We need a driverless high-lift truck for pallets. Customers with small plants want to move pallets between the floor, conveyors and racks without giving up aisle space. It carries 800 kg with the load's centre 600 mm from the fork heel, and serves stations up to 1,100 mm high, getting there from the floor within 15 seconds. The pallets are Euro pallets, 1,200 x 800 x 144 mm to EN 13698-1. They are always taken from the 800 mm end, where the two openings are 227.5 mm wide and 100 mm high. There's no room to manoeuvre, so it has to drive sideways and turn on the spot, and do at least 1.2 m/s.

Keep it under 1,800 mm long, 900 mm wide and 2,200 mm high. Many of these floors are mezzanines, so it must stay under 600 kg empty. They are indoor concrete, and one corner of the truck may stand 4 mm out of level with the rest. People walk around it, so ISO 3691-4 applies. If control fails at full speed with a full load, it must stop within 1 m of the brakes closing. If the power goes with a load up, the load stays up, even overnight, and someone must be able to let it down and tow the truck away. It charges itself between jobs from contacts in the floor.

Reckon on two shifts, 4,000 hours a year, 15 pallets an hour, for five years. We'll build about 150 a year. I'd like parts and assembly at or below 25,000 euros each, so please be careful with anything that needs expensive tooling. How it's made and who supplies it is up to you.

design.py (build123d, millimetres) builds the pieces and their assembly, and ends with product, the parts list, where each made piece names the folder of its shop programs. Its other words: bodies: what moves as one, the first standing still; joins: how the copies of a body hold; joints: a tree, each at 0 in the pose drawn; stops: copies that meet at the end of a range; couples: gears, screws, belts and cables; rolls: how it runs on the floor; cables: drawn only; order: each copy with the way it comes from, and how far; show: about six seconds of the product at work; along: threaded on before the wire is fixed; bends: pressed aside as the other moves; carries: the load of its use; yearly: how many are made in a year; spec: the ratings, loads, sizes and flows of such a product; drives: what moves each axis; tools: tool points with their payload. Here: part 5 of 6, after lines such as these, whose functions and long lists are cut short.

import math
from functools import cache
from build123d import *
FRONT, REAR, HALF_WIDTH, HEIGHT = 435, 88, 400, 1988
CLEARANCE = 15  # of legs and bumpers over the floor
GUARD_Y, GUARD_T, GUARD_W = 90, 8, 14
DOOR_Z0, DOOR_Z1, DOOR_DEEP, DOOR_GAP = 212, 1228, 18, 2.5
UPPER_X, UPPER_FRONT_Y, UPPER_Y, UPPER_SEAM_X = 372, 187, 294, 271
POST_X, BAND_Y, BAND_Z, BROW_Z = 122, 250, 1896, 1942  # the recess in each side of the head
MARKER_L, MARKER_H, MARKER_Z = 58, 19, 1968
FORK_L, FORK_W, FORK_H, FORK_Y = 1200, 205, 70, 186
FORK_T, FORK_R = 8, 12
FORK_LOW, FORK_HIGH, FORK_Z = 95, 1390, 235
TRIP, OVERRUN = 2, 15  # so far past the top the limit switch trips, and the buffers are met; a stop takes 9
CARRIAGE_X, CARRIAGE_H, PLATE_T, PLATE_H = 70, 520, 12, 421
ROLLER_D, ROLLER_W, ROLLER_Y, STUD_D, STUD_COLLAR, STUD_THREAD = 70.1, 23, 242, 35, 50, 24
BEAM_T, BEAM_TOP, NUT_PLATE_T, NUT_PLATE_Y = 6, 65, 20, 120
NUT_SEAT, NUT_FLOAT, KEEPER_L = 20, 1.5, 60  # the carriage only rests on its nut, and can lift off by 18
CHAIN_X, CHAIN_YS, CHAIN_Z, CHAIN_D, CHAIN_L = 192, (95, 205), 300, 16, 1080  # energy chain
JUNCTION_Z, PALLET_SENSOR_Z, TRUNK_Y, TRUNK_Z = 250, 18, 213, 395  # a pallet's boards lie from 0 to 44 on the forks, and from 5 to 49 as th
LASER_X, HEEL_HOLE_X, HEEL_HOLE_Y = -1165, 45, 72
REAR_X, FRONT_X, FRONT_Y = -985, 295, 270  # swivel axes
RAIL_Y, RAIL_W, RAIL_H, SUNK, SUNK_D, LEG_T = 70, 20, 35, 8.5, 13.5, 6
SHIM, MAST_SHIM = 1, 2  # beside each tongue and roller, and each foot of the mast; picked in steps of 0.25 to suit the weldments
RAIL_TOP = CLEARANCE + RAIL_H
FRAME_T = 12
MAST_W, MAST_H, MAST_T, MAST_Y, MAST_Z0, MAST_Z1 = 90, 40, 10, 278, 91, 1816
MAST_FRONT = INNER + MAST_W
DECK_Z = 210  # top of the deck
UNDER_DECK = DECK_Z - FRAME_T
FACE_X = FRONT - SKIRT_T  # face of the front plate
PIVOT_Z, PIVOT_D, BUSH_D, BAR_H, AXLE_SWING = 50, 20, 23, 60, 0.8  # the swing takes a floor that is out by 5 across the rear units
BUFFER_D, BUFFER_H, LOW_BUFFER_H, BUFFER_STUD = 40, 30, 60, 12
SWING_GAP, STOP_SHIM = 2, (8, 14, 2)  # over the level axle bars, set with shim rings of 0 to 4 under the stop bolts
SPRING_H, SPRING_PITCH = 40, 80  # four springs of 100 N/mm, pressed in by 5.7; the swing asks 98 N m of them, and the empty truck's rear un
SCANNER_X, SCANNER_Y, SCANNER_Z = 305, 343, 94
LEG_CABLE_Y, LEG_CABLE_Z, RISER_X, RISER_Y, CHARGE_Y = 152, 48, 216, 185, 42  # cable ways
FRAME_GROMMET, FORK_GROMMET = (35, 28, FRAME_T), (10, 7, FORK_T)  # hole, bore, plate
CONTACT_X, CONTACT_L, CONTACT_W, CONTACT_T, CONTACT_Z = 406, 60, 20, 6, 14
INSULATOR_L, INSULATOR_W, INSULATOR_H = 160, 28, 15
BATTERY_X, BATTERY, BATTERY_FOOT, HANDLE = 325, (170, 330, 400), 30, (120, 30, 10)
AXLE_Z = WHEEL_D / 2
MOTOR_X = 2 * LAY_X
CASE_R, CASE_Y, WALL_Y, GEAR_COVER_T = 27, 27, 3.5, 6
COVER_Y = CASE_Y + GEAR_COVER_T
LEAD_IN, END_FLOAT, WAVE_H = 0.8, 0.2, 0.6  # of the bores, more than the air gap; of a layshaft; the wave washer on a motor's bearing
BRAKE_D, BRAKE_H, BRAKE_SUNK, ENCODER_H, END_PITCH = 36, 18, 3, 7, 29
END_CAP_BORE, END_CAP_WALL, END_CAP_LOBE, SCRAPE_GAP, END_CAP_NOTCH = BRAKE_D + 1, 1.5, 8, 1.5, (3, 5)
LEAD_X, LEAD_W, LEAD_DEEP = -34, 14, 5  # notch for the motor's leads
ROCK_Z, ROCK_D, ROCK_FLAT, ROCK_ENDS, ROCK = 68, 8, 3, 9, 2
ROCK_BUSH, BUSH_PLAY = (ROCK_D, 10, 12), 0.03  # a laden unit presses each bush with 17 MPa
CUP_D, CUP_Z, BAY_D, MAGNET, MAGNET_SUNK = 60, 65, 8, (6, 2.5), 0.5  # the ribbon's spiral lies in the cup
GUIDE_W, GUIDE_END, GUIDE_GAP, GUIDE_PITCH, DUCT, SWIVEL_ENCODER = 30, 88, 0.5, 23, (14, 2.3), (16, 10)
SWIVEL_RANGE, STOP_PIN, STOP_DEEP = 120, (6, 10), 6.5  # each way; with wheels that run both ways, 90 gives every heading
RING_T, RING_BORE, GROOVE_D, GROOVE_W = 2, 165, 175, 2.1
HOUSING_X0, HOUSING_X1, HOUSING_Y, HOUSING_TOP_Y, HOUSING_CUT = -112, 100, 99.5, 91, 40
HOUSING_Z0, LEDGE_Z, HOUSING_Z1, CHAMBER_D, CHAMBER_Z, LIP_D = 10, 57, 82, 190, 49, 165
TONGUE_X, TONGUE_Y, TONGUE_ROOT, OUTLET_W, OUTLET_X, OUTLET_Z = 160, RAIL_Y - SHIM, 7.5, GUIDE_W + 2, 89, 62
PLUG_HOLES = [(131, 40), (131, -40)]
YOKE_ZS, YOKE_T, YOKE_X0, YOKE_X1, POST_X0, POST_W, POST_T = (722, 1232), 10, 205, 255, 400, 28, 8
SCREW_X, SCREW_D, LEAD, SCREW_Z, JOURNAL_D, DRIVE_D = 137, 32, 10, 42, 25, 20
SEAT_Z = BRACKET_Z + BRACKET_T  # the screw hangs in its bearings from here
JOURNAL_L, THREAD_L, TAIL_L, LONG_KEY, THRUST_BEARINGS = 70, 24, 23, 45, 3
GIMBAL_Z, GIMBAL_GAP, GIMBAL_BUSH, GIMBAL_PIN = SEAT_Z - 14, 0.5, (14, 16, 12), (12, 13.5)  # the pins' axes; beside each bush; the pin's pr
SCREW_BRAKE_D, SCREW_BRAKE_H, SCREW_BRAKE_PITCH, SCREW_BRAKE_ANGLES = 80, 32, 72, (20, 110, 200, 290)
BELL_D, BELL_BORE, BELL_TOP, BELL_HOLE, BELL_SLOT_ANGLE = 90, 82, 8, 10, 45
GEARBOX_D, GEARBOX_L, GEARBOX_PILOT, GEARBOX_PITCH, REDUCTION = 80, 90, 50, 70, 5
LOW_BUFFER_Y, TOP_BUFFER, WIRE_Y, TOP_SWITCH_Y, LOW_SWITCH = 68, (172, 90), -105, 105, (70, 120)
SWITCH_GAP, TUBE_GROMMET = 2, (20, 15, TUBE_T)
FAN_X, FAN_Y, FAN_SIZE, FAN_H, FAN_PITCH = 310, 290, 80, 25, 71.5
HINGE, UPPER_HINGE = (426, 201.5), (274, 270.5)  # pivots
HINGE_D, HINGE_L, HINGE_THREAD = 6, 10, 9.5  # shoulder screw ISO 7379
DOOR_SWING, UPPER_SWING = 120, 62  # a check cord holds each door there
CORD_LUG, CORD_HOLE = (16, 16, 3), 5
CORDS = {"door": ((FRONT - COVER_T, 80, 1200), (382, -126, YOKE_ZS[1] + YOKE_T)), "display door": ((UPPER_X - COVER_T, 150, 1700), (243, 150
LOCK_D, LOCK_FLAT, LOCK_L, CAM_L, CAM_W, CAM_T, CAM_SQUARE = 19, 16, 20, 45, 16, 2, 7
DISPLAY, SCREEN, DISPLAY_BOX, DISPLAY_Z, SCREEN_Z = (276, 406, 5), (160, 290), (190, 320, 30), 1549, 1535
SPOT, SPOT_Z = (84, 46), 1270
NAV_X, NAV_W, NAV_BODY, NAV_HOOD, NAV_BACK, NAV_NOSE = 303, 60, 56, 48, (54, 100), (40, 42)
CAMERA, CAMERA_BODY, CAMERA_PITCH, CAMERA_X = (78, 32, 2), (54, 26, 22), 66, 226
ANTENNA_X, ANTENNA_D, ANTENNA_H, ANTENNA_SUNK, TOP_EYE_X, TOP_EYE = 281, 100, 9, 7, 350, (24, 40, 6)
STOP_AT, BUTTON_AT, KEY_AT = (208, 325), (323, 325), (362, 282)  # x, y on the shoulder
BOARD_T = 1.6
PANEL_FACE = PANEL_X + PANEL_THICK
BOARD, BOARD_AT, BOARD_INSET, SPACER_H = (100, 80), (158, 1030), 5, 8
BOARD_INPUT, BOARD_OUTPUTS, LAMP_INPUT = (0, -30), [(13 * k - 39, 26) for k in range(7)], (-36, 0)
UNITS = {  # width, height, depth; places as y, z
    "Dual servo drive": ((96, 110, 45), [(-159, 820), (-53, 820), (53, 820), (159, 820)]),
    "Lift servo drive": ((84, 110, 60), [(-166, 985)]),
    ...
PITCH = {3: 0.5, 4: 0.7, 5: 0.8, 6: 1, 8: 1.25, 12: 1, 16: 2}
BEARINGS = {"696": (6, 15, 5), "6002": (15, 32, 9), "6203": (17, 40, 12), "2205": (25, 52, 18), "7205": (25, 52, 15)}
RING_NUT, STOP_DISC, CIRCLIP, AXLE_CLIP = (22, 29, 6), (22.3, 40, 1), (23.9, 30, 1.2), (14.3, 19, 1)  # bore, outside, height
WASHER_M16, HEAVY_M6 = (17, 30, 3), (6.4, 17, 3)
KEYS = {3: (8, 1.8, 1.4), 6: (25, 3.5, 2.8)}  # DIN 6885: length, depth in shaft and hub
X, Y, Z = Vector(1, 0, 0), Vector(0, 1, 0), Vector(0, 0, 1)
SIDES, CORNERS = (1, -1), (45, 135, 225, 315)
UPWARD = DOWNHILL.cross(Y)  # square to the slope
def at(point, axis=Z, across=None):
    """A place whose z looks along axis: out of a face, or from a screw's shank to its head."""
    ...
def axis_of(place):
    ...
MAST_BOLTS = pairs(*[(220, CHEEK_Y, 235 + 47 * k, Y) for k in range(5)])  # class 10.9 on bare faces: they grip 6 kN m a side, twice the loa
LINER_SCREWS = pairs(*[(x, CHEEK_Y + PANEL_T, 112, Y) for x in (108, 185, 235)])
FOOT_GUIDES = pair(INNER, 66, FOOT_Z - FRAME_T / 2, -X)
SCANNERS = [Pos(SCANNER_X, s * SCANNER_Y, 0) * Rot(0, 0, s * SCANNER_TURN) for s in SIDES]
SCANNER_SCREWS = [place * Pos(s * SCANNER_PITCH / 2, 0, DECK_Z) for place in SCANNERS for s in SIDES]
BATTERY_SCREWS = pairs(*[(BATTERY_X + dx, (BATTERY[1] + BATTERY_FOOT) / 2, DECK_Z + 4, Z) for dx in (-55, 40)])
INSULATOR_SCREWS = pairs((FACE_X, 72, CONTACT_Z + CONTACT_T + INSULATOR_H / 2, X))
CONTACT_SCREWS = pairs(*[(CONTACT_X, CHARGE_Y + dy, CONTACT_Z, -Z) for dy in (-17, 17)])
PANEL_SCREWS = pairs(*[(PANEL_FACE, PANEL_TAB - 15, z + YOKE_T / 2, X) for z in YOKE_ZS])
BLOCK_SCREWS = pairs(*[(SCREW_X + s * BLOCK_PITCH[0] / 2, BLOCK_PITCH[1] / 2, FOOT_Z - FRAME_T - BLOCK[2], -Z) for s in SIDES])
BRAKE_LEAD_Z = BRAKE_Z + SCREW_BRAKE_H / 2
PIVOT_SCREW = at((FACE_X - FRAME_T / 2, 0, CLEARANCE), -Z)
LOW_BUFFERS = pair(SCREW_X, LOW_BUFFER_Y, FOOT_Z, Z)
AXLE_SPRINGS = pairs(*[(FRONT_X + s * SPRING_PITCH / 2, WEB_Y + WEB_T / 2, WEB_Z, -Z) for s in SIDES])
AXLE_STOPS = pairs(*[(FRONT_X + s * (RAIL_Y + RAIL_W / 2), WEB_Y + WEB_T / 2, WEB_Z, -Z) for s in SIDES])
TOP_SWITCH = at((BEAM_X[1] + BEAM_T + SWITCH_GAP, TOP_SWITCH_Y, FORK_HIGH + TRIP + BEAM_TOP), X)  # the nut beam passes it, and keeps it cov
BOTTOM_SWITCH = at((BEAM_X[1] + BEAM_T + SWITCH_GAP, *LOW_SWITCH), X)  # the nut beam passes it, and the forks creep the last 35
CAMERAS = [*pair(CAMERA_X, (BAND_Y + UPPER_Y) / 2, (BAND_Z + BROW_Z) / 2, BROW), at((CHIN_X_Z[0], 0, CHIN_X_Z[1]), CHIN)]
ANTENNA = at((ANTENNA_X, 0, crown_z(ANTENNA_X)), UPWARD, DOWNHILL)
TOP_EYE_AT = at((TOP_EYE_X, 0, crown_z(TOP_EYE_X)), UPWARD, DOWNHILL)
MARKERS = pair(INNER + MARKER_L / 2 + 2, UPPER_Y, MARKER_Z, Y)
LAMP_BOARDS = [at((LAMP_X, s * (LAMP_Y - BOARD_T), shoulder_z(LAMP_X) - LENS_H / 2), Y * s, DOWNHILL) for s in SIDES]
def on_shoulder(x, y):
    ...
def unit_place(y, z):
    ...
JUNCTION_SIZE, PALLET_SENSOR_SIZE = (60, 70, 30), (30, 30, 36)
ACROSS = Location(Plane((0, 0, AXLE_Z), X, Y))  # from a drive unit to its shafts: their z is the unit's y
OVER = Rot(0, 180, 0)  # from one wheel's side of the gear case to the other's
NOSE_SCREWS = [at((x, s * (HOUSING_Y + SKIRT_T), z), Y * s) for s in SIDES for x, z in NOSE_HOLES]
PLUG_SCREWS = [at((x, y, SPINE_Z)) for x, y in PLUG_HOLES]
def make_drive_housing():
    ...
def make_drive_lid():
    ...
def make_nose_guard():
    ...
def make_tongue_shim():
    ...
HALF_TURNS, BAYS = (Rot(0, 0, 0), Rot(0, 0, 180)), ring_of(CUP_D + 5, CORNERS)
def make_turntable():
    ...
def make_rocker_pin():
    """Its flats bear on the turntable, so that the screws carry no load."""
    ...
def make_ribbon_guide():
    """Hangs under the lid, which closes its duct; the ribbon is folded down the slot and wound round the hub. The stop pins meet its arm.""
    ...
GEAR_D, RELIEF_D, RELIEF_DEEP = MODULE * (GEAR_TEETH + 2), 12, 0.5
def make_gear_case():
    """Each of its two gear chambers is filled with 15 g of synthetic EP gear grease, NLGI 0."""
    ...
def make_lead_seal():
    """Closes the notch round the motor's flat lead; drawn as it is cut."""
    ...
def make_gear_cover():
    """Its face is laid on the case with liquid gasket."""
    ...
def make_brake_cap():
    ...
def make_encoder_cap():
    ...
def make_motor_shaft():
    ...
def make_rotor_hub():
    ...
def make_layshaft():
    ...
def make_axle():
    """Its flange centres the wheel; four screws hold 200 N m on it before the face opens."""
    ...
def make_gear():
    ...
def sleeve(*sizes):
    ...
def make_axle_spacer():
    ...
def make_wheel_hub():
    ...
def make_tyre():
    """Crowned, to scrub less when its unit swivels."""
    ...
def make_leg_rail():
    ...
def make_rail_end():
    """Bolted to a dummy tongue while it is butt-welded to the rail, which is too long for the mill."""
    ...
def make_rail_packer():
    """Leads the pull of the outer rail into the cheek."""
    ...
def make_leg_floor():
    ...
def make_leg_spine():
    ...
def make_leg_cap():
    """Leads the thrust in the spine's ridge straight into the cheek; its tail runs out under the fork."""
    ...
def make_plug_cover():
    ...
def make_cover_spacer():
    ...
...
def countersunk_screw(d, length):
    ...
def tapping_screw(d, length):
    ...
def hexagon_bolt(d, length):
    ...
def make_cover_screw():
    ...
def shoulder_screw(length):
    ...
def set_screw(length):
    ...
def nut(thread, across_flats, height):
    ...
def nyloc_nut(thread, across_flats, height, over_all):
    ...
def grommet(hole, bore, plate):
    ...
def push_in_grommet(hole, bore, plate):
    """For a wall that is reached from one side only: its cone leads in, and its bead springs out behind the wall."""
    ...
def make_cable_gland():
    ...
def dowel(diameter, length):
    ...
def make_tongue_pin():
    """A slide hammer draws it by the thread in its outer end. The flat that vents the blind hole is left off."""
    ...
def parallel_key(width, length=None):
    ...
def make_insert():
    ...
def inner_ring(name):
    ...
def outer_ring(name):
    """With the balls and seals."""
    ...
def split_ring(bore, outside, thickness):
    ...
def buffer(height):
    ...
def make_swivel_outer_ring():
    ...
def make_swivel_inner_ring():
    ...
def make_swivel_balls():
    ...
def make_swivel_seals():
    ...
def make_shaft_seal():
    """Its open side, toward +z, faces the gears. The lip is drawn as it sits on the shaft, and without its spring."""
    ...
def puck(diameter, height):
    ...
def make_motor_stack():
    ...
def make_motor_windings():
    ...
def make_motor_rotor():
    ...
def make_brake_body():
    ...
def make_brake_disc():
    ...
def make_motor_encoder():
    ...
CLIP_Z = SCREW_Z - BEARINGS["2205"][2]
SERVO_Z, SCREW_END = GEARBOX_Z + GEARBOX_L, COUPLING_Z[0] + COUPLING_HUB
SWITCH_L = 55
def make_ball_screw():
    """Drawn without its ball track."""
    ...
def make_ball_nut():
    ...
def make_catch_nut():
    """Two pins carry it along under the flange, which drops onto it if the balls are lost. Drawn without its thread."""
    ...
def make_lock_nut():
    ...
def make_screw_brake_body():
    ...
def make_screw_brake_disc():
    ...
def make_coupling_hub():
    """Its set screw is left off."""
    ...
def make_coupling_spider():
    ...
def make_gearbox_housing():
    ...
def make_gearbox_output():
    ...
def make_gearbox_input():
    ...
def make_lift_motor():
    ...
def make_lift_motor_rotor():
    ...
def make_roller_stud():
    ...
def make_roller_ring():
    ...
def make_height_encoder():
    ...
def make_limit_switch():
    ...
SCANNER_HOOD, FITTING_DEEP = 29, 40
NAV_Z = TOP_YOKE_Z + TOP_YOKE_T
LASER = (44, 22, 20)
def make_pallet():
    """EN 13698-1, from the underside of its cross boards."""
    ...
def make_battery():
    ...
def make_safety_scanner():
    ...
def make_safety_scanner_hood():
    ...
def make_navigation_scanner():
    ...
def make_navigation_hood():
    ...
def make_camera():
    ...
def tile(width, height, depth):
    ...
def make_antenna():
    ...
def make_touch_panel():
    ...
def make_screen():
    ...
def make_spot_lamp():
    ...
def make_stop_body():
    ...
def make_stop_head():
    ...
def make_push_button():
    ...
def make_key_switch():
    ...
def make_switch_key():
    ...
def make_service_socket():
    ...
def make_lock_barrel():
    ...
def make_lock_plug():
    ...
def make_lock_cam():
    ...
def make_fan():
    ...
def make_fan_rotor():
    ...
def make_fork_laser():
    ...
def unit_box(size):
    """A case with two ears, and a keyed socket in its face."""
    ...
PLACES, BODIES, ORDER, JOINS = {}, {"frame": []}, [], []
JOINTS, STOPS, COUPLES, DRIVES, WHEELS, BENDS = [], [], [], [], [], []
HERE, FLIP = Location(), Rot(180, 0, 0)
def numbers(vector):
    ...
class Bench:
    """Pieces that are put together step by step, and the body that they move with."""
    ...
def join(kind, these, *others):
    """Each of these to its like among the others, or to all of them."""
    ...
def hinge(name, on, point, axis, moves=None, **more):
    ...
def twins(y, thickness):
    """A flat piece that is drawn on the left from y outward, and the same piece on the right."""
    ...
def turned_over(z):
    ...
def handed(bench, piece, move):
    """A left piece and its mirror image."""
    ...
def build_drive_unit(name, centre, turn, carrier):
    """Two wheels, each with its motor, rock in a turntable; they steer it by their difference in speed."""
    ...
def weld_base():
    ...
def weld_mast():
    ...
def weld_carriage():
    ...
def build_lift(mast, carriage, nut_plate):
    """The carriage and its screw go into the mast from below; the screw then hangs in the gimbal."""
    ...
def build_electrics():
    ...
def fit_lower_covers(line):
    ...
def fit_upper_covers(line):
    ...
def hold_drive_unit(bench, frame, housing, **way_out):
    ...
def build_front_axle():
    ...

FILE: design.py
def build_robot():
    line = Bench("line")
    base, front = weld_base()
    line.take(base, Z)
    for s, hand in zip(SIDES, ("left", "right")):
        unit, frame, housing = build_drive_unit(f"rear {hand}", Pos(REAR_X, s * FORK_Y, 0), 0, "frame")
        unit.put("Nose guard", frame, X * -80)
        unit.screw("Countersunk screw M4x12", NOSE_SCREWS, frame)
        line.take(unit, X * -80)
        hold_drive_unit(line, frame, housing, then=[Z * 100])
        line.put("Cover spacer", [frame * Pos(x, y, RAIL_TOP) for x, y in PLUG_HOLES], Z * 50)
        line.put("Plug cover", frame, Z * 50)
        line.screw("Countersunk screw M5x35", PLUG_SCREWS, frame)
    line.put("Limit switch", BOTTOM_SWITCH, Z * 60)
    line.put("Switch nut", BOTTOM_SWITCH * Pos(0, 0, MAST_FRONT + FRAME_T - BOTTOM_SWITCH.position.X), Z * SWITCH_L)
    line.put("Stop shim", AXLE_STOPS, Z * 90)
    stops = line.put("Hexagon bolt M8x20", [p * Pos(0, 0, STOP_SHIM[2]) for p in AXLE_STOPS], Z * 90)
    springs, low_buffers = line.put("Axle spring", AXLE_SPRINGS, Z * 100), line.put("Low buffer", LOW_BUFFERS, Z * 20)
    axle, bar, housings = build_front_axle()
    line.take(axle, Z * -100)
    line.put("Rear pivot spacer", at((MAST_FRONT + FRAME_T, 0, PIVOT_Z), X), Y * -60)
    line.put("Front pivot spacer", at((FACE_X - FRAME_T, 0, PIVOT_Z), -X), Y * 60)
    line.put("Pivot pin", at((MAST_FRONT, 0, PIVOT_Z), X), Z * 260)
    line.put("Set screw", PIVOT_SCREW, Z * 30)
    hinge("front axle", "frame", (FRONT_X, 0, PIVOT_Z), X, range=[-AXLE_SWING, AXLE_SWING], holds_by="load")  # like the rockers, it follows the floor
    STOPS.extend({"joint": "front axle", "at": s * AXLE_SWING, "between": bar + [stop]} for s, stop in zip(SIDES, stops))
    BENDS.extend(map(list, zip(springs, housings * 2)))
    charger = Bench("charging contacts")
    charger.put("Contact insulator")
    charger.put("Charging contact", [HERE, Pos(0, -2 * CHARGE_Y, 0)], Z * -10)
    charger.screw("Countersunk screw M5x30", CONTACT_SCREWS)
    for piece, z in (("Contact sleeve", 0), ("Washer M5", INSULATOR_H), ("Nyloc nut M5", INSULATOR_H + 1)):
        charger.put(piece, [Pos(0, 0, CONTACT_T + z) * p * FLIP for p in CONTACT_SCREWS], Z * 30)
    line.take(charger, Z * -50)
    line.screw("Countersunk screw M5x25", INSULATOR_SCREWS)
    join("glue", line.put("Rubber guard", [Pos(0, 0, CLEARANCE - GUARD_T / 2) * side for side in turned_over(0)], X * 60), front)
    handed(line, "slot liner", Y * 250)
    line.screw("Button screw M6x12", LINER_SCREWS)
    line.put({"Safety scanner": None, "Safety scanner hood": None}, SCANNERS, X * 140)
    line.screw("Cap screw M5x20", SCANNER_SCREWS)
    carriage, forks, nut_plate, beam_web = weld_carriage()
    lift, top_buffers = build_lift(weld_mast(), carriage, nut_plate)
    line.take(lift, Z * 450)
    line.put("Mast shim", twins(MAST_Y, MAST_SHIM), Z * 250)
    line.put("Washer M16", MAST_BOLTS, Z * 20)
    line.screw("Hexagon bolt M16x45", [p * Pos(0, 0, WASHER_M16[2]) for p in MAST_BOLTS])
    line.put("Cover screw", FOOT_GUIDES, Z * 12)
    line.bearing(2205, Pos(SCREW_X, 0, CLIP_Z), Z * -50, "frame", "lift screw")
    line.put("Circlip", Pos(SCREW_X, 0, CLIP_Z - CIRCLIP[2]), Z * -30, body="lift screw")
    line.put("Bearing block", HERE, Z * -60)
    line.put("Heavy washer M6", BLOCK_SCREWS, Z * 20)
    line.screw("Cap screw M6x35", [p * Pos(0, 0, HEAVY_M6[2]) for p in BLOCK_SCREWS])
    STOPS.append({"joint": "lift", "at": FORK_LOW - FORK_Z, "between": nut_plate + low_buffers[:1]})
    STOPS.append({"joint": "lift", "at": FORK_HIGH + OVERRUN - FORK_Z, "between": beam_web + top_buffers[:1]})
    line.take(build_electrics(), X * 200)
    line.screw("Cap screw M5x12", PANEL_SCREWS)
    line.put("Battery", Pos(BATTERY_X, 0, DECK_Z), X * 220)
    line.screw("Cap screw M8x16", BATTERY_SCREWS)
    fit_lower_covers(line)
    fit_upper_covers(line)
    join("rests", line.put("Pallet", Pos(0, 0, FORK_Z), X * -1250, body="carriage"), forks)
    ORDER.extend(line.steps)


build_robot()


def copies(name, piece):
    return [place * piece for place in PLACES[name]]


# ================================================================ cables
# Each lead ends in a keyed plug or a lug, and is tied to the frame every 200; plugs, lugs and ties are left off
CABLES = []
LANE_X, LANE_STEP, UNDER_YOKE, OVER_YOKE, UNDER_TOP = 347, 7, 675, 1272, 1700


def cable(d, colour, *corners):
    """Through corners on the frame, or (body, corner), with bends of 3.5 diameters."""
    corners = [c if isinstance(c[0], str) else ("frame", c) for c in map(tuple, corners)]
    points = [Vector(point) for _, point in corners]
    ways = [(b - a).normalized() for a, b in zip(points, points[1:])]
    through = [(corners[0][0], points[0], ways[0])]
    for k in range(1, len(points) - 1):
        setback = 3.5 * d * math.tan(math.radians(ways[k - 1].get_angle(ways[k])) / 2)
        through += [(corners[k][0], points[k] - ways[k - 1] * setback, ways[k - 1]), (corners[k][0], points[k] + ways[k] * setback, ways[k])]
    through.append((corners[-1][0], points[-1], ways[-1]))
    CABLES.append({"d": d, "finish": f"{colour} rubber", "through": [[body, numbers(point), numbers(way)] for body, point, way in through]})


def on(body, place, *points):
    return [(body, (place * Pos(point)).position) for point in points]


def port(piece, k=0, shift=0):
    size, spots = UNITS[piece]
    return Vector(PANEL_FACE + size[2] - 3, spots[k][0] + shift, spots[k][1])


def board_port(u, v):
    return (unit_place(*BOARD_AT) * Pos(u, v, SPACER_H + BOARD_T)).position


def in_lane(point, lane, z=None):
    """In front of the electrical plate the cables lie in layers."""
    return Vector(LANE_X + LANE_STEP * lane, point.Y, point.Z if z is None else z)


def patch(d, colour, a, b, lane):
    cable(d, colour, a, in_lane(a, lane), in_lane(b, lane), b)


def leave(start, lane, z):
    return [start, in_lane(start, lane), in_lane(start, lane, z)]


def battery_port(y):
    return Vector(BATTERY_X + 40, y, DECK_Z + BATTERY[2] + 18)


def from_battery(d, colour, y, end, lane):
    start = battery_port(y)
    cable(d, colour, start, start + Z * 50, in_lane(end, lane, YOKE_ZS[0] + 40), in_lane(end, lane), end)


def wire_supply():
    fuse, plus, minus, lift, converter = port("Main fuse"), port("Contactor"), port("Contactor", 1), port("Lift servo drive"), port("Converter")
    from_battery(8, "red", -5, fuse, 5)
    from_battery(8, "black", -30, minus, 3)
    from_battery(4, "violet", 20, port("Computer", 0, 55), 7)
    patch(8, "red", fuse, plus + Y * 8, 1)
    patch(8, "red", plus - Y * 8, lift + Y * 2, 1)
    patch(8, "black", minus - Y * 8, lift - Y * 14, 3)
    patch(4, "red", fuse + Y * 4, port("Converter fuse", 0, -8), 0)
    patch(3, "red", port("Converter fuse", 0, 8), converter - Y * 16, -3)
    patch(3, "black", minus + Y * 10, converter - Y * 24, -2)
    patch(5, "grey", converter + Y * 20, board_port(*BOARD_INPUT), -2)
    patch(6, "red", plus, port("Drive fuse", 0, 8), 0)
    patch(6, "red", port("Drive fuse", 0, -8), port("Dual servo drive", 0, -14), 2)
    patch(6, "black", minus - Y * 14, port("Dual servo drive", 0, -22), 4)
    patch(5, "violet", lift - Y * 28, port("Dual servo drive", 0, -34), 0)
    patch(9, "orange", lift + Y * 30, port("Shorting contactor", 0, -10), 2)
    for k in range(3):
        patch(9, "orange", port("Dual servo drive", k, 10), port("Dual servo drive", k + 1, -20), -1)
        patch(5, "violet", port("Dual servo drive", k, -4), port("Dual servo drive", k + 1, -34), 1)
        patch(4, "yellow", port("Dual servo drive", k, 20), port("Dual servo drive", k + 1, -27), 3)
    for s, colour in zip(SIDES, ("red", "black")):
        y, end = s * CHARGE_Y, battery_port(s * 60)
        stud = Vector(CONTACT_X, s * (CHARGE_Y + 17), CONTACT_Z + 30)
        cable(8, colour, stud, stud + Z * 110, (RISER_X, y, 150), (RISER_X, y, UNDER_YOKE), (end.X, end.Y, UNDER_YOKE), end)

def wire_controls():
    safety, computer, network = port("Safety controller"), port("Computer"), port("Ethernet switch")
    for output, end, lane in zip(BOARD_OUTPUTS, (computer + Y * 40, safety + Y * 30, network, port("Wi-Fi unit")), (2, 1, 0, -1)):
        patch(4, "grey", board_port(*output), end, lane + 1)
    patch(4, "green", computer + Y * 25, network - Y * 12, 4)
    patch(4, "green", network + Y * 12, port("Wi-Fi unit", 0, -8), 0)
    patch(4, "violet", computer + Y * 10, port("Inertial sensor"), 5)
    patch(4, "violet", computer - Y * 5, safety - Y * 35, 1)
    patch(4, "violet", computer - Y * 50, port("Lift servo drive", 0, 14), -1)
    for end, shift in ((port("Contactor"), -30), (port("Contactor", 1), -25), (port("Lift servo drive", 0, 22), -20), (port("Dual servo drive", 0, -28), -45), (port("Shorting contactor"), 40)):
        patch(4, "yellow", safety + Y * shift, end, 6)
    patch(4, "grey", board_port(*BOARD_OUTPUTS[6]), port("Brake release", 0, 10), -1)
    patch(5, "grey", port("Brake release", 0, -10), port("Lift servo drive", 0, -6), 5)
    patch(4, "grey", port("Brake release"), port("Shorting contactor", 0, 4), -2)
    for s in SIDES:
        fan = Vector(FAN_X, s * (FAN_Y - FAN_SIZE / 2), YOKE_ZS[0] + 22)
        cable(3, "grey", *leave(board_port(*BOARD_OUTPUTS[4]) + Y * 2 * s, s - 1, fan.Z), (LANE_X + (s - 1) * LANE_STEP, s * 228, fan.Z), (FAN_X, s * 228, fan.Z), fan)
        scanner = Vector(SCANNER_X, s * SCANNER_Y, UNDER_DECK)
        cable(5, "yellow", *leave(safety + Y * (20 + 4 * s), 8, UNDER_YOKE + 20), (scanner.X, scanner.Y, UNDER_YOKE + 20), scanner)
        for (x, y), shift, lane in ((STOP_AT, 0, 1), (BUTTON_AT, 4, 2), (KEY_AT, 8, 3)):
            end = on_shoulder(x, s * y) * Pos(0, 0, (STOP_DISC[2] if shift == 0 else 0) - FITTING_DEEP)
            z = OVER_YOKE - 3 * shift / 2
            cable(3, "yellow", *leave(safety + Y * s * (2 + shift), lane, z), end.position - UPWARD * (end.position.Z - z) / UPWARD.Z, end.position)
        lamp = (LAMP_BOARDS[s < 0] * Pos(*LAMP_INPUT)).position
        cable(4, "grey", *leave(safety + Y * s * 14, 0, OVER_YOKE + 6), (260, s * 335, OVER_YOKE + 6), (lamp.X, s * 335, OVER_YOKE + 6), (lamp.X, s * 335, lamp.Z), lamp)
    cable(3, "grey", *leave(safety + Y * 35, 4, SPOT_Z), (LANE_X + 4 * LANE_STEP, 0, SPOT_Z), (FRONT - 30, 0, SPOT_Z))


def climb(start, lane, y, z, x=310):
    """From the electrical plate up through the shoulder."""
    return [*leave(start, lane, OVER_YOKE - 30), (x, y, OVER_YOKE + 60), (x, y, z)]


def wire_mast():
    lift, network, safety = port("Lift servo drive"), port("Ethernet switch"), port("Safety controller")
    for s, d, colour, start in ((1, 9, "orange", port("Shorting contactor", 0, 11)), (-1, 6, "green", lift - Y * 21)):
        socket = Vector(SCREW_X, s * (GEARBOX_D / 2 + 14), SERVO_Z + 24)
        cable(d, colour, *climb(start, 1 + s, s * 90, UNDER_TOP, 285), (SCREW_X, s * 90, UNDER_TOP), (SCREW_X, s * 90, socket.Z), socket)
    cable(4, "yellow", *climb(safety - Y * 17, 0, -75, SEAT_Z + 30, 270), (SCREW_X + 70, WIRE_Y, SEAT_Z + 30), (SCREW_X + 29, WIRE_Y, SEAT_Z + 30))
    lead, clear = ((Pos(SCREW_X, 0, BRAKE_LEAD_Z) * Rot(0, 0, BELL_SLOT_ANGLE) * Pos(r, 0, 0)).position for r in (SCREW_BRAKE_D / 2, 70))
    cable(4, "grey", *climb(lift + Y * 8, 3, clear.Y, lead.Z, 280), clear, lead)
    tail = (TOP_SWITCH * Pos(0, 0, SWITCH_L)).position
    cable(4, "yellow", *climb(safety + Y * 27, 0, tail.Y, tail.Z, 275), tail)
    tail = (BOTTOM_SWITCH * Pos(0, 0, SWITCH_L)).position
    cable(4, "yellow", *leave(safety + Y * 33, 7, UNDER_YOKE + 30), (RISER_X, CHARGE_Y + 9, UNDER_YOKE + 30), (RISER_X, CHARGE_Y + 9, 175), (270, tail.Y, 165), (270, tail.Y, tail.Z), tail)
    cable(1, "grey", (SCREW_X, WIRE_Y, SEAT_Z), ("carriage", (SCREW_X, WIRE_Y, FORK_Z + NUT_SEAT + NUT_PLATE_T)))  # the height encoder's wire, which it winds in
    cable(5, "green", *climb(network + Y * 6, 0, 125, NAV_Z + 16, 295), (220, 125, NAV_Z + 16), (220, 0, NAV_Z + 16), (NAV_X - NAV_BACK[0], 0, NAV_Z + 16))
    back = UPPER_X - DISPLAY_BOX[2]
    for colour, start, step in (("grey", board_port(*BOARD_OUTPUTS[5]), 0), ("green", network - Y * 6, 12)):
        y, z = 235 - step, 1450 - step
        cable(5, colour, *climb(start, 1, y - 45, 1350, 300)[:-1], (290, y, 1370), *on("display door", HERE, (295, y, z), (305, 60, z), (back, 60, z)))
    ends = [(place, CAMERA_BODY[2], 4, network) for place in CAMERAS] + [(place, 6, 3, safety) for place in MARKERS]
    ends += [(TOP_EYE_AT, TOP_EYE[2], 3, safety), (ANTENNA, ANTENNA_SUNK, 4, port("Wi-Fi unit", 0, 8))]
    for k, (place, depth, d, start) in enumerate(ends):
        end, s = place.position - axis_of(place) * depth, math.copysign(1, place.position.Y + 1)
        x, y = 110 + 8 * k, s * 66
        cable(d, "green", *climb(start + Y * (k - 3), k % 3, s * (100 - 5 * k), UNDER_TOP + 20), (x, y, UNDER_TOP + 20), (x, y, BAND_Z + 25), end - axis_of(place) * 26, end)


def wire_carriage():
    level, fixed, moving = Pos(0, 0, FORK_Z), Vector(CHAIN_X, CHAIN_YS[0], YOKE_ZS[1] + YOKE_T), Vector(CHAIN_X, CHAIN_YS[1], FORK_Z + CHAIN_Z)
    cable(7, "black", *leave(port("Computer", 0, -20), 0, OVER_YOKE + 20), fixed + Z * 60, fixed)
    radius = (moving.Y - fixed.Y) / 2
    loop = Vector(CHAIN_X, fixed.Y + radius, (fixed.Z + moving.Z + math.pi * radius - CHAIN_L) / 2)
    chain = [("frame", fixed, -Z), ("frame", loop - Y * radius, -Z), ("frame", loop - Z * radius, Y), ("carriage", moving, Z)]
    CABLES.append({"d": CHAIN_D, "finish": "black plastic", "through": [[body, numbers(point), numbers(way)] for body, point, way in chain]})  # an energy chain, screwed to both anchors, with the cable in it
    face, x = CARRIAGE_X - JUNCTION_SIZE[2] / 2, HEEL_HOLE_X + 4
    cable(7, "black", *on("carriage", level, (CHAIN_X, CHAIN_YS[1], CHAIN_Z), (CHAIN_X, CHAIN_YS[1], TRUNK_Z), (130, TRUNK_Y, TRUNK_Z), (26, TRUNK_Y, TRUNK_Z), (x, 130, JUNCTION_Z + 12), (x, JUNCTION_SIZE[0] / 2, JUNCTION_Z + 12)))
    cable(4, "black", *on("carriage", level, (face, 0, JUNCTION_Z - JUNCTION_SIZE[1] / 2), (face, 0, PALLET_SENSOR_Z + PALLET_SENSOR_SIZE[1] / 2)))
    for s in SIDES:
        hole, edge, z = s * (FORK_Y - HEEL_HOLE_Y), s * (FORK_Y - FORK_W / 2 + FORK_T + 0.8), -21  # a flat lead, bonded to the flange, which passes the leg at 2.5
        cable(1.5, "black", *on("carriage", level, (x, s * JUNCTION_SIZE[0] / 2, JUNCTION_Z - 12), (x, hole, JUNCTION_Z - 12), (HEEL_HOLE_X, hole, z), (0, edge, z), (LASER_X + 55, edge, z),
                              (LASER_X + 45, s * FORK_Y, z), (LASER_X + LASER[0] / 2, s * FORK_Y, z)))


RIBBON_T, SPIRAL_TURNS = 1.5, 3  # three flat ribbons 12 wide, on edge: six cores of 0.75 mm2 and 14 signals


def ribbon_spiral(frame, carrier, table, start):
    """Winds out from the guide's hub like a clock spring, and runs on round the cup's wall to the four bays; it follows the swivel from stop to stop."""
    inner, outer = GUIDE_W / 2 + 3, CUP_D / 2 - RIBBON_T
    through = [(carrier, Pos(start) * Rot(0, 0, -45))]
    for angle in range(45, 360 * (SPIRAL_TURNS + 1), 45):
        radius = inner + (outer - inner) * min(angle / 360 / SPIRAL_TURNS, 1)
        through.append((carrier if angle < 180 else table, Rot(0, 0, angle) * Pos(radius, 0, start.Z)))
    CABLES.append({"d": RIBBON_T, "finish": "orange plastic", "through": [[body, numbers((frame * p).position), numbers(Plane(frame * p).y_dir)] for body, p in through]})


def wire_drive_units():
    duct, plug, fold_at = HOUSING_Z1 - DUCT[1] / 2, Vector(HOUSING_X1 + 18, 0, OUTLET_Z + 4), Vector(GUIDE_W / 2 - 2, 0, CUP_Z + 5)
    top, bay = AXLE_Z - ROCK_Z, BAYS[0][0] - 1.5
    for k, (end, s) in enumerate((("rear", -1), ("front", -1), ("front", 1), ("rear", 1))):
        name, rear = f"{end} {'left' if s > 0 else 'right'}", end == "rear"
        case, table, notch = f"{name} gear case", f"{name} turntable", CASE_Y - LEAD_DEEP / 2
        centre = Pos(REAR_X, s * FORK_Y, 0) if rear else Pos(FRONT_X, s * FRONT_Y, 0)
        frame, carrier = (centre, "frame") if rear else (centre * Rot(0, 0, -90 * s), "front axle")
        riser = Vector(RISER_X, s * (RISER_Y + (-5 if rear else 5)), 170)
        down = [*leave(port("Dual servo drive", k, 30), -2, UNDER_YOKE - 15), (riser.X, riser.Y, UNDER_YOKE - 15), riser]
        if rear:
            y = s * LEG_CABLE_Y
            cable(3, "orange", *down, (199, y, 130), (199, y, LEG_CABLE_Z + 6), (165, y, LEG_CABLE_Z - 6), *on(carrier, frame, (TONGUE_X + 120, 0, LEG_CABLE_Z), (TONGUE_X + 40, 0, plug.Z), plug))
        else:
            cable(3, "orange", *down, (FRONT_X, s * (FRONT_Y - plug.X), 140), *on(carrier, frame, plug + Z * 30, plug))
        cable(RIBBON_T, "orange", *on(carrier, frame, plug, (OUTLET_X + 6, 0, plug.Z), (OUTLET_X + 6, 0, duct), (fold_at.X, 0, duct), fold_at))
        ribbon_spiral(frame, carrier, table, fold_at)
        for side in (centre * ACROSS, centre * ACROSS * OVER):
            cable(2, "orange", *on(case, side, (LEAD_X - 2, -10, notch), (LEAD_X, top, notch)), *on(table, side, (-bay, top, bay)))
            for u in SIDES:
                over, w = -CASE_R + 1.5, COVER_Y + END_CAP_NOTCH[1] - 1.5
                cable(2, "grey", *on(case, side, (u * MOTOR_X, -BRAKE_D / 2, w), (u * MOTOR_X, over, w), (u * 42, over, w), (u * 36, top, w)), *on(table, side, (u * bay, top, bay)))


def hang_check_cords():
    """A coated wire rope hangs from each door to its yoke, and is taut when the door has swung its way."""
    for door, pivot, swing in (("door", HINGE, DOOR_SWING), ("display door", UPPER_HINGE, UPPER_SWING)):
        eye, hole = Vector(CORDS[door][0]) + Vector(-CORD_LUG[0] / 2, 0, CORD_LUG[2]), Vector(CORDS[door][1])
        taut = ((Pos(*pivot) * Rot(0, 0, swing) * Pos(eye - Vector(pivot))).position - hole).length
        low = (eye.Z + hole.Z - taut + math.hypot(eye.X - hole.X, eye.Y - hole.Y)) / 2 - 12  # with what its two bends take
        cable(2, "black", hole, (hole.X, hole.Y, low), (door, (eye.X, eye.Y, low)), (door, eye))


wire_supply()
wire_controls()
wire_mast()
wire_carriage()
wire_drive_units()
hang_check_cords()


if __name__ == "__main__":
    assembly = Compound(children=[
        *copies("Bulkhead", make_bulkhead()),  # Bulkhead
        *copies("Leg rail", make_leg_rail()),  # Leg rail
        *copies("Rail end", make_rail_end()),  # Rail end
        *copies("Leg floor", make_leg_floor()),  # Leg floor
        *copies("Leg spine", make_leg_spine()),  # Leg spine
        *copies("Screw foot", make_screw_foot()),  # Screw foot
        *copies("Leg cap", make_leg_cap()),  # Leg cap
        *copies("Rail packer", make_rail_packer()),  # Rail packer
        *copies("Cheek", make_cheek()),  # Cheek
        *copies("Web", make_web()),  # Web
        *copies("Front plate", make_front_plate()),  # Front plate
        *copies("Deck", make_deck()),  # Deck
        *copies("Left bumper", make_left_bumper()),  # Left bumper
        *copies("Right bumper", make_right_bumper()),  # Right bumper
        *copies("Bumper top", make_bumper_top()),  # Bumper top
        *copies("Frame grommet", grommet(*FRAME_GROMMET)),  # Frame grommet
        *copies("Gear case", make_gear_case()),  # Gear case
        *copies("Rocker bush", sleeve(*ROCK_BUSH)),  # Rocker bush
        *copies("Shaft seal", make_shaft_seal()),  # Shaft seal
        *copies("Lead seal", make_lead_seal()),  # Lead seal
        *copies("Motor stack", make_motor_stack()),  # Motor stack
        *copies("Motor windings", make_motor_windings()),  # Motor windings
        *copies("Motor shaft", make_motor_shaft()),  # Motor shaft
        *copies("Rotor hub", make_rotor_hub()),  # Rotor hub
        *copies("Motor rotor", make_motor_rotor()),  # Motor rotor
        *copies("Bearing 696 outer ring", outer_ring("696")),  # Bearing 696 outer ring
        *copies("Bearing 696 inner ring", inner_ring("696")),  # Bearing 696 inner ring
        *copies("Layshaft", make_layshaft()),  # Layshaft
        *copies("Gear", make_gear()),  # Gear
        *copies("Gear cover", make_gear_cover()),  # Gear cover
        *copies("Bearing 6002 outer ring", outer_ring("6002")),  # Bearing 6002 outer ring
        *copies("Bearing 6002 inner ring", inner_ring("6002")),  # Bearing 6002 inner ring
        *copies("Axle spacer", make_axle_spacer()),  # Axle spacer
        *copies("Bearing 6203 outer ring", outer_ring("6203")),  # Bearing 6203 outer ring
        *copies("Bearing 6203 inner ring", inner_ring("6203")),  # Bearing 6203 inner ring
        *copies("Axle circlip", split_ring(*AXLE_CLIP)),  # Axle circlip
        *copies("Wave washer", sleeve(RELIEF_D - 1, BEARINGS["696"][1] - 0.3, WAVE_H)),  # Wave washer
        *copies("Axle", make_axle()),  # Axle
        *copies("Wheel hub", make_wheel_hub()),  # Wheel hub
        *copies("Tyre", make_tyre()),  # Tyre
        *copies("Brake body", make_brake_body()),  # Brake body
        *copies("Brake disc", make_brake_disc()),  # Brake disc
        *copies("Motor encoder", make_motor_encoder()),  # Motor encoder
        *copies("Encoder magnet", puck(*MAGNET)),  # Encoder magnet
        *copies("Brake cap", make_brake_cap()),  # Brake cap
        *copies("Encoder cap", make_encoder_cap()),  # Encoder cap
        *copies("Filler plug", set_screw(6)),  # Filler plug
        *copies("Rocker pin", make_rocker_pin()),  # Rocker pin
        *copies("Turntable", make_turntable()),  # Turntable
        *copies("Drive housing", make_drive_housing()),  # Drive housing
        *copies("Swivel outer ring", make_swivel_outer_ring()),  # Swivel outer ring
        *copies("Swivel inner ring", make_swivel_inner_ring()),  # Swivel inner ring
        *copies("Swivel balls", make_swivel_balls()),  # Swivel balls
        *copies("Retaining ring", split_ring(RING_BORE, GROOVE_D, RING_T)),  # Retaining ring
        *copies("Swivel seals", make_swivel_seals()),  # Swivel seals
        *copies("Swivel magnet", puck(*MAGNET)),  # Swivel magnet
        *copies("Swivel encoder", puck(*SWIVEL_ENCODER)),  # Swivel encoder
        *copies("Ribbon guide", make_ribbon_guide()),  # Ribbon guide
        *copies("Drive lid", make_drive_lid()),  # Drive lid
        *copies("Nose guard", make_nose_guard()),  # Nose guard
        *copies("Tongue shim", make_tongue_shim()),  # Tongue shim
        *copies("Tongue pin", make_tongue_pin()),  # Tongue pin
        *copies("Cover spacer", make_cover_spacer()),  # Cover spacer
        *copies("Plug cover", make_plug_cover()),  # Plug cover
        *copies("Limit switch", make_limit_switch()),  # Limit switch
        *copies("Switch nut", nut(12, 15, 2.5)),  # Switch nut
        *copies("Axle spring", buffer(SPRING_H)),  # Axle spring
        *copies("Stop shim", sleeve(*STOP_SHIM)),  # Stop shim
        *copies("Low buffer", buffer(LOW_BUFFER_H)),  # Low buffer
        *copies("Top buffer", buffer(BUFFER_H)),  # Top buffer
        *copies("Axle bar", make_axle_bar()),  # Axle bar
        *copies("Pivot bush", sleeve(PIVOT_D, BUSH_D, RAIL_W)),  # Pivot bush
        *copies("Rear pivot spacer", make_rear_pivot_spacer()),  # Rear pivot spacer
        *copies("Front pivot spacer", make_front_pivot_spacer()),  # Front pivot spacer
        *copies("Pivot pin", make_pivot_pin()),  # Pivot pin
        *copies("Set screw", set_screw(25)),  # Set screw
        *copies("Contact insulator", make_contact_insulator()),  # Contact insulator
        *copies("Charging contact", make_charging_contact()),  # Charging contact
        *copies("Contact sleeve", make_contact_sleeve()),  # Contact sleeve
        *copies("Rubber guard", make_rubber_guard()),  # Rubber guard
        *copies("Left slot liner", make_left_slot_liner()),  # Left slot liner
        *copies("Right slot liner", make_right_slot_liner()),  # Right slot liner
        *copies("Safety scanner", make_safety_scanner()),  # Safety scanner
        *copies("Safety scanner hood", make_safety_scanner_hood()),  # Safety scanner hood
        *copies("Lower yoke", make_lower_yoke()),  # Lower yoke
        *copies("Left mast channel", make_left_mast_channel()),  # Left mast channel
        *copies("Right mast channel", make_right_mast_channel()),  # Right mast channel
        *copies("Upper yoke", make_upper_yoke()),  # Upper yoke
        *copies("Top yoke", make_top_yoke()),  # Top yoke
        *copies("Mast foot", make_mast_foot()),  # Mast foot
        *copies("Tube ear", make_tube_ear()),  # Tube ear
        *copies("Door post", make_door_post()),  # Door post
        *copies("Cross tube", make_cross_tube()),  # Cross tube
        *copies("Screw bracket", make_screw_bracket()),  # Screw bracket
        *copies("Mast cap", make_mast_cap()),  # Mast cap
        *copies("Chain anchor", make_chain_anchor()),  # Chain anchor
        *copies("Lock keeper", make_lock_keeper()),  # Lock keeper
        *copies("Carriage plate", make_carriage_plate()),  # Carriage plate
        *copies("Fork", make_fork()),  # Fork
        *copies("Fork tip", make_fork_tip()),  # Fork tip
        *copies("Outer rib", make_outer_rib()),  # Outer rib
        *copies("Inner rib", make_inner_rib()),  # Inner rib
        *copies("Roller arm", make_roller_arm()),  # Roller arm
        *copies("Beam web", make_beam_web()),  # Beam web
        *copies("Nut plate", make_nut_plate()),  # Nut plate
        *copies("Roller eccentric", make_roller_eccentric()),  # Roller eccentric
        *copies("Roller shim", sleeve(STUD_D + 0.2, STUD_COLLAR, SHIM)),  # Roller shim
        *copies("Roller stud", make_roller_stud()),  # Roller stud
        *copies("Roller ring", make_roller_ring()),  # Roller ring
        *copies("Fork laser", make_fork_laser()),  # Fork laser
        *copies("Fork grommet", grommet(*FORK_GROMMET)),  # Fork grommet
        *copies("Cable gland", make_cable_gland()),  # Cable gland
        *copies("Junction box", unit_box(JUNCTION_SIZE)),  # Junction box
        *copies("Pallet sensor", unit_box(PALLET_SENSOR_SIZE)),  # Pallet sensor
        *copies("Tube grommet", push_in_grommet(*TUBE_GROMMET)),  # Tube grommet
        *copies("Bearing seat", make_bearing_seat()),  # Bearing seat
        *copies("Gimbal ring", make_gimbal_ring()),  # Gimbal ring
        *copies("Gimbal hanger", make_gimbal_hanger()),  # Gimbal hanger
        *copies("Gimbal pin", make_gimbal_pin()),  # Gimbal pin
        *copies("Gimbal bush", sleeve(*GIMBAL_BUSH)),  # Gimbal bush
        *copies("Rear cover", make_rear_cover()),  # Rear cover
        *copies("Cover screw", make_cover_screw()),  # Cover screw
        *copies("Ball screw", make_ball_screw()),  # Ball screw
        *copies("Ball nut", make_ball_nut()),  # Ball nut
        *copies("Catch nut", make_catch_nut()),  # Catch nut
        *copies("Nut rocker", make_nut_rocker()),  # Nut rocker
        *copies("Keeper screw", shoulder_screw(KEEPER_L)),  # Keeper screw
        *copies("Bearing 7205 outer ring", outer_ring("7205")),  # Bearing 7205 outer ring
        *copies("Bearing 7205 inner ring", inner_ring("7205")),  # Bearing 7205 inner ring
        *copies("Bearing cap", make_bearing_cap()),  # Bearing cap
        *copies("Screw spacer", make_screw_spacer()),  # Screw spacer
        *copies("Lock nut", make_lock_nut()),  # Lock nut
        *copies("Screw brake body", make_screw_brake_body()),  # Screw brake body
        *copies("Screw brake disc", make_screw_brake_disc()),  # Screw brake disc
        *copies("Coupling hub", make_coupling_hub()),  # Coupling hub
        *copies("Coupling spider", make_coupling_spider()),  # Coupling spider
        *copies("Gearbox housing", make_gearbox_housing()),  # Gearbox housing
        *copies("Gearbox output", make_gearbox_output()),  # Gearbox output
        *copies("Gearbox input", make_gearbox_input()),  # Gearbox input
        *copies("Bell housing", make_bell_housing()),  # Bell housing
        *copies("Lift motor", make_lift_motor()),  # Lift motor
        *copies("Lift motor rotor", make_lift_motor_rotor()),  # Lift motor rotor
        *copies("Height encoder", make_height_encoder()),  # Height encoder
        *copies("Fan", make_fan()),  # Fan
        *copies("Fan rotor", make_fan_rotor()),  # Fan rotor
        *copies("Mast shim", make_mast_shim()),  # Mast shim
        *copies("Bearing 2205 outer ring", outer_ring("2205")),  # Bearing 2205 outer ring
        *copies("Bearing 2205 inner ring", inner_ring("2205")),  # Bearing 2205 inner ring
        *copies("Circlip", split_ring(*CIRCLIP)),  # Circlip
        *copies("Bearing block", make_bearing_block()),  # Bearing block
        *copies("Electrical plate", make_electrical_plate()),  # Electrical plate
        *copies("Dual servo drive", unit_box(UNITS["Dual servo drive"][0])),  # Dual servo drive
        *copies("Lift servo drive", unit_box(UNITS["Lift servo drive"][0])),  # Lift servo drive
        *copies("Contactor", unit_box(UNITS["Contactor"][0])),  # Contactor
        *copies("Drive fuse", unit_box(UNITS["Drive fuse"][0])),  # Drive fuse
        *copies("Converter fuse", unit_box(UNITS["Converter fuse"][0])),  # Converter fuse
        *copies("Main fuse", unit_box(UNITS["Main fuse"][0])),  # Main fuse
        *copies("Converter", unit_box(UNITS["Converter"][0])),  # Converter
        *copies("Computer", unit_box(UNITS["Computer"][0])),  # Computer
        *copies("Safety controller", unit_box(UNITS["Safety controller"][0])),  # Safety controller
        *copies("Ethernet switch", unit_box(UNITS["Ethernet switch"][0])),  # Ethernet switch
        *copies("Wi-Fi unit", unit_box(UNITS["Wi-Fi unit"][0])),  # Wi-Fi unit
        *copies("Inertial sensor", unit_box(UNITS["Inertial sensor"][0])),  # Inertial sensor
        *copies("Brake release", unit_box(UNITS["Brake release"][0])),  # Brake release
        *copies("Shorting contactor", unit_box(UNITS["Shorting contactor"][0])),  # Shorting contactor
        *copies("Board spacer", sleeve(3.2, 6, SPACER_H)),  # Board spacer
        *copies("Distribution board", make_distribution_board()),  # Distribution board
        *copies("Battery", make_battery()),  # Battery
        *copies("Apron", make_apron()),  # Apron
        *copies("Left skirt", make_left_skirt()),  # Left skirt
        *copies("Ledge", make_ledge()),  # Ledge
        *copies("Right skirt", make_right_skirt()),  # Right skirt
        *copies("Left side cover", make_left_side_cover()),  # Left side cover
        *copies("Right side cover", make_right_side_cover()),  # Right side cover
        *copies("Left green cover", make_left_green_cover()),  # Left green cover
        *copies("Right green cover", make_right_green_cover()),  # Right green cover
        *copies("Door", make_door()),  # Door
        *copies("Cord lug", make_cord_lug()),  # Cord lug
        *copies("Lock barrel", make_lock_barrel()),  # Lock barrel
        *copies("Lock plug", make_lock_plug()),  # Lock plug
        *copies("Lock nut M19", nut(LOCK_D, 22, 3)),  # Lock nut M19
        *copies("Door spacer", sleeve(HINGE_D + 0.2, 10, DOOR_Z0 - DECK_Z)),  # Door spacer
        *copies("Pivot screw", shoulder_screw(HINGE_L)),  # Pivot screw
        *copies("Lock cam", make_lock_cam()),  # Lock cam
        *copies("Shoulder deck", make_shoulder_deck()),  # Shoulder deck
        *copies("Stop button disc", sleeve(*STOP_DISC)),  # Stop button disc
        *copies("Stop button body", make_stop_body()),  # Stop button body
        *copies("Stop button head", make_stop_head()),  # Stop button head
        *copies("Start button", make_push_button()),  # Start button
        *copies("Key switch", make_key_switch()),  # Key switch
        *copies("Switch key", make_switch_key()),  # Switch key
        *copies("Reset button", make_push_button()),  # Reset button
        *copies("Service socket", make_service_socket()),  # Service socket
        *copies("Ring nut", sleeve(*RING_NUT)),  # Ring nut
        *copies("Spot lamp", make_spot_lamp()),  # Spot lamp
        *copies("Left signal lens", make_left_signal_lens()),  # Left signal lens
        *copies("Lamp board", make_lamp_board()),  # Lamp board
        *copies("Right signal lens", make_right_signal_lens()),  # Right signal lens
        *copies("Navigation scanner", make_navigation_scanner()),  # Navigation scanner
        *copies("Navigation hood", make_navigation_hood()),  # Navigation hood
        *copies("Scanner shield", make_scanner_shield()),  # Scanner shield
        *copies("Display door", make_display_door()),  # Display door
        *copies("Hinge lug", make_hinge_lug()),  # Hinge lug
        *copies("Touch panel", make_touch_panel()),  # Touch panel
        *copies("Screen", make_screen()),  # Screen
        *copies("Left upper side", make_left_upper_side()),  # Left upper side
        *copies("Right upper side", make_right_upper_side()),  # Right upper side
        *copies("Left service flap", make_left_service_flap()),  # Left service flap
        *copies("Right service flap", make_right_service_flap()),  # Right service flap
        *copies("Roof", make_roof()),  # Roof
        *copies("Left head", make_left_head()),  # Left head
        *copies("Right head", make_right_head()),  # Right head
        *copies("Insert", make_insert()),  # Insert
        *copies("Camera", make_camera()),  # Camera
        *copies("Marker lamp", tile(MARKER_L, MARKER_H, 6)),  # Marker lamp
        *copies("Overhead sensor", tile(*TOP_EYE)),  # Overhead sensor
        *copies("Antenna", make_antenna()),  # Antenna
        *copies("Head back", make_head_back()),  # Head back
        *copies("Pallet", make_pallet()),  # Pallet
        *copies("Button screw M3x5", button_screw(3, 5)),  # Button screw M3x5
        *copies("Button screw M3x10", button_screw(3, 10)),  # Button screw M3x10
        *copies("Button screw M5x10", button_screw(5, 10)),  # Button screw M5x10

        *copies("Button screw M5x8", button_screw(5, 8)),  # Button screw M5x8
        *copies("Button screw M6x12", button_screw(6, 12)),  # Button screw M6x12
        *copies("Cap screw M3x12", cap_screw(3, 12)),  # Cap screw M3x12
        *copies("Cap screw M3x16", cap_screw(3, 16)),  # Cap screw M3x16
        *copies("Cap screw M3x20", cap_screw(3, 20)),  # Cap screw M3x20
        *copies("Cap screw M3x25", cap_screw(3, 25)),  # Cap screw M3x25
        *copies("Cap screw M4x8", cap_screw(4, 8)),  # Cap screw M4x8
        *copies("Cap screw M4x10", cap_screw(4, 10)),  # Cap screw M4x10
        *copies("Cap screw M4x16", cap_screw(4, 16)),  # Cap screw M4x16
        *copies("Cap screw M4x35", cap_screw(4, 35)),  # Cap screw M4x35
        *copies("Cap screw M4x40", cap_screw(4, 40)),  # Cap screw M4x40
        *copies("Cap screw M5x12", cap_screw(5, 12)),  # Cap screw M5x12
        *copies("Cap screw M5x20", cap_screw(5, 20)),  # Cap screw M5x20
        *copies("Cap screw M6x20", cap_screw(6, 20)),  # Cap screw M6x20
        *copies("Cap screw M6x30", cap_screw(6, 30)),  # Cap screw M6x30
        *copies("Cap screw M6x35", cap_screw(6, 35)),  # Cap screw M6x35
        *copies("Cap screw M6x50", cap_screw(6, 50)),  # Cap screw M6x50
        *copies("Cap screw M8x16", cap_screw(8, 16)),  # Cap screw M8x16
        *copies("Cap screw M8x25", cap_screw(8, 25)),  # Cap screw M8x25
        *copies("Countersunk screw M3x8", countersunk_screw(3, 8)),  # Countersunk screw M3x8
        *copies("Countersunk screw M4x10", countersunk_screw(4, 10)),  # Countersunk screw M4x10
        *copies("Countersunk screw M4x12", countersunk_screw(4, 12)),  # Countersunk screw M4x12
        *copies("Countersunk screw M4x16", countersunk_screw(4, 16)),  # Countersunk screw M4x16
        *copies("Countersunk screw M5x12", countersunk_screw(5, 12)),  # Countersunk screw M5x12
        *copies("Countersunk screw M5x25", countersunk_screw(5, 25)),  # Countersunk screw M5x25
        *copies("Countersunk screw M5x30", countersunk_screw(5, 30)),  # Countersunk screw M5x30
        *copies("Countersunk screw M5x35", countersunk_screw(5, 35)),  # Countersunk screw M5x35
        *copies("Dowel 4x10", dowel(4, 10)),  # Dowel 4x10
        *copies("Dowel 6x10", dowel(*STOP_PIN)),  # Dowel 6x10
        *copies("Hexagon bolt M8x20", hexagon_bolt(8, 20)),  # Hexagon bolt M8x20
        *copies("Hexagon bolt M16x25", hexagon_bolt(16, 25)),  # Hexagon bolt M16x25
        *copies("Hexagon bolt M16x45", hexagon_bolt(16, 45)),  # Hexagon bolt M16x45
        *copies("Key 3x3", parallel_key(3)),  # Key 3x3
        *copies("Key 6x6", parallel_key(6)),  # Key 6x6
        *copies("Long key 6x6", parallel_key(6, LONG_KEY)),  # Long key 6x6
        *copies("Nyloc nut M3", nyloc_nut(3, 5.5, 2.4, 4)),  # Nyloc nut M3
        *copies("Nyloc nut M5", nyloc_nut(5, 8, 4.7, 6.2)),  # Nyloc nut M5
        *copies("Tapping screw 2.9x9.5", tapping_screw(2.9, 9.5)),  # Tapping screw 2.9x9.5
        *copies("Tapping screw 4.2x13", tapping_screw(4.2, 13)),  # Tapping screw 4.2x13
        *copies("Washer M5", sleeve(5.3, 10, 1)),  # Washer M5
        *copies("Washer M6", sleeve(6.4, 12, 1.6)),  # Washer M6
        *copies("Washer M16", sleeve(*WASHER_M16)),  # Washer M16
        *copies("Heavy washer M6", sleeve(*HEAVY_M6)),  # Heavy washer M6
    ])


# ================================================================ the product
FRAME_PAINT, COVER_PAINT, UPPER_PAINT, GREEN_PAINT = "#303234 paint", "#3c3f41 paint", "#5a5c5e paint", "#8fc826 paint"
MADE = [  # material, finish, pieces
    ("structural steel S355", FRAME_PAINT, ["Bulkhead", "Leg rail", "Rail end", "Leg floor", "Leg spine", "Leg cap", "Rail packer", "Screw foot", "Cheek", "Web", "Front plate", "Deck", "Left bumper", "Right bumper", "Bumper top",
                                            "Plug cover", "Nose guard", "Axle bar", "Drive lid", "Left mast channel", "Right mast channel", "Lower yoke", "Upper yoke", "Top yoke", "Mast foot", "Tube ear", "Door post", "Cross tube",
                                            "Screw bracket", "Mast cap", "Lock keeper", "Carriage plate", "Fork", "Fork tip", "Outer rib", "Inner rib", "Roller arm", "Beam web", "Nut plate", "Chain anchor"]),
    ("structural steel S355", "blackened steel", ["Bearing cap", "Bearing block", "Cover spacer", "Bearing seat", "Gimbal ring", "Gimbal hanger"]),
    ("structural steel S355", "grey steel", ["Wheel hub"]),
    ("galvanised steel DX51D", "zinc steel", ["Tongue shim", "Mast shim", "Scanner shield"]),
    ("ductile iron", FRAME_PAINT, ["Drive housing"]),
    ("steel C45", "blackened steel", ["Axle spacer", "Screw spacer", "Pivot pin", "Rear pivot spacer", "Front pivot spacer", "Roller eccentric"]),
    ("alloy steel 42CrMo4", "blackened steel", ["Turntable", "Rocker pin", "Gimbal pin", "Nut rocker"]),
    ("alloy steel 42CrMo4", "steel", ["Axle"]),
    ("steel C45", "steel", ["Rotor hub"]),
    ("case-hardening steel 16MnCr5", "steel", ["Motor shaft", "Layshaft", "Gear"]),
    ("aluminium 6061-T6", "aluminium", ["Gear case", "Gear cover", "Ribbon guide", "Bell housing", "Brake cap", "Encoder cap"]),
    ("aluminium 5052-H32", "aluminium", ["Electrical plate"]),
    ("mild steel S235", COVER_PAINT, ["Apron", "Left skirt", "Right skirt", "Ledge", "Cord lug"]),
    ("steel DC01", COVER_PAINT, ["Door", "Left side cover", "Right side cover", "Shoulder deck", "Roof", "Rear cover", "Head back", "Left slot liner", "Right slot liner"]),
    ("steel DC01", UPPER_PAINT, ["Display door", "Left upper side", "Right upper side", "Left service flap", "Right service flap"]),
    ("mild steel S235", UPPER_PAINT, ["Hinge lug"]),
    ("steel DC01", GREEN_PAINT, ["Left green cover", "Right green cover"]),
    ("ASA", "#3c3f41 plastic", ["Left head", "Right head"]),
    ("PETG", "white plastic", ["Left signal lens", "Right signal lens"]),
    ("TPU", "#b07a3c plastic", ["Tyre"]),
    ("rubber NBR", "black rubber", ["Rubber guard", "Lead seal"]),
    ("phenolic laminate", "brown plastic", ["Contact insulator"]),
    ("copper", "copper", ["Charging contact", "Contact sleeve"]),
    ("FR4", "green", ["Distribution board", "Lamp board"]),
]
NORMS = {"Cap screw": "ISO4762", "Button screw": "ISO7380", "Countersunk screw": "ISO10642", "Hexagon bolt": "ISO4017", "Tapping screw": "TAPPING", "Dowel": "ISO2338", "Nyloc nut": "ISO10511", "Washer": "ISO7089"}


def thread(male, d, start, end, pitch=None):
    return {"male": male, "d": d, "pitch": pitch or PITCH[d], "from": numbers(start), "to": numbers(end)}


def tapped(places, d, depth):
    return [thread(False, d, p.position, p.position - axis_of(p) * depth) for p in places]


def bought(name, material, finish, grams, *threads):
    return {"bought": name, "material": material, "finish": finish, "grams": grams, **({"threads": list(threads)} if threads else {})}


def device(name, grams, *threads, finish="black plastic"):
    return bought(name, "electronics in a housing", finish, grams, *threads)


WHEEL_MOTOR = "frameless torque motor 50 x 14, bore 26, 0.42 N m"
SWIVEL = "thin section bearing 152.4 x 171.45 x 12.7, four-point, sealed on both sides, 17 kN"
ANGLE_ENCODER = "on-axis absolute encoder 16 x 10 with magnet, two channels, 5 V"
BRAKE, ENCODER = "permanent-magnet brake 0.8 N m, on without current, 24 V 7 W, bore 6, 36 x 18", "magnetic safety encoder 36 x 7 with magnet, two channels, 14 bit, 5 V"
SCREW_BRAKE, COUPLING = "permanent-magnet brake 22 N m, on without current, 24 V 18 W, bore 20, 80 x 32", "jaw coupling 55 x 78, bores 20 with keyway and set screw, 60 N m"
BALL_SCREW, GEARBOX = "ball screw with nut and catch nut 32 x 10, thread 1480 long, with wipers and long-term lubricator, 47.1 kN", "planetary gearbox 80, 5 : 1, 50 N m"
SERVO, ROLLER = "servo motor 80, 48 V 1.3 kW, 4.1 N m, 3000 rpm, with brake of 9 N m and absolute encoder", "combined roller bearing 70.1, screw-on stud 35, greased for life, 48 kN"
STOP_BUTTON, CAM_LOCK = "one-piece emergency stop button 22 mm, 34 mm head, 2 NC, 6 A", "cam lock 19 x 20 with screw-on cam 45"
SCANNER, NAVIGATOR = "safety laser scanner 275 degrees, 24 V 4 W", "navigation laser scanner 270 degrees, 24 V 4 W"
KEY_SWITCH = "key switch 22 mm with key, 2 positions, maintained"
TOUCH_PANEL, FAN = "touch panel 13.3 inch with sounder, 24 V 18 W", "fan 80 x 25, 24 V 3 W, 64 m3/h"
PANEL_THREAD, BUFFER_THREAD, SHOULDER_THREAD = thread(True, 22, (0, 0, -13), (0, 0, 0), 1.5), thread(True, 8, (0, 0, 0), (0, 0, -BUFFER_STUD)), thread(True, 5, (0, 0, 0), (0, 0, -HINGE_THREAD))
BOUGHT = {
    "Motor stack": bought(WHEEL_MOTOR, "laminated silicon steel", "steel", 69.3),
    "Motor windings": bought(WHEEL_MOTOR, "copper, potted", "copper", 43),
    "Motor rotor": bought(WHEEL_MOTOR, "steel ring with neodymium magnets", "nickel", 48.8),
    "Swivel outer ring": bought(SWIVEL, "bearing steel", "ground steel", 156),
    "Swivel inner ring": bought(SWIVEL, "bearing steel", "ground steel", 143),
    "Swivel balls": bought(SWIVEL, "steel balls in a brass cage", "brass", 31.3),
    "Swivel seals": bought(SWIVEL, "rubber NBR", "black rubber", 6),
    "Retaining ring": {**bought("spiral retaining ring for bore 171.45, groove 175 x 2.1", "spring steel", "steel", 42), "flexible": True},
    "Swivel encoder": device(ANGLE_ENCODER, 6),
    "Swivel magnet": bought(ANGLE_ENCODER, "neodymium", "nickel", 0.5),
    "Axle circlip": {**bought("shaft circlip DIN 471 15 x 1, groove 14.3 x 1.1", "spring steel", "blackened steel", 0.7), "flexible": True},
    "Brake body": bought(BRAKE, "mild steel S235", "zinc steel", 113),
    "Brake disc": bought(BRAKE, "steel hub, disc with linings", "black linings", 8),
    "Motor encoder": device(ENCODER, 12),
    "Encoder magnet": bought(ENCODER, "neodymium", "nickel", 0.5),
    "Wave washer": bought("wave spring washer for a bearing of 15, 11 x 14.7, free height 1.4, 20 N at 0.6", "spring steel", "blackened steel", 0.15),  # drawn flat at its fitted height
    **{f"Key {w}x{w}": bought(f"parallel key DIN6885 A {w} x {w} x {KEYS[w][0]}, steel C45", "steel C45", "steel", round(w * w * KEYS[w][0] * 0.0075, 1)) for w in KEYS},
    "Long key 6x6": bought(f"parallel key DIN6885 A 6 x 6 x {LONG_KEY}, steel C45", "steel C45", "steel", 12.3),
    **{f"Bearing {size} {ring} ring": {"bought": f"BEARING {size}"} for size in (696, 6002, 6203) for ring in ("outer", "inner")},  # all sealed and greased for life
    **{f"Bearing 7205 {ring} ring": bought("angular contact bearing 7205 B, 25 x 52 x 15, sealed, 15 kN", "bearing steel", "ground steel", grams) for ring, grams in (("outer", 90), ("inner", 45))},
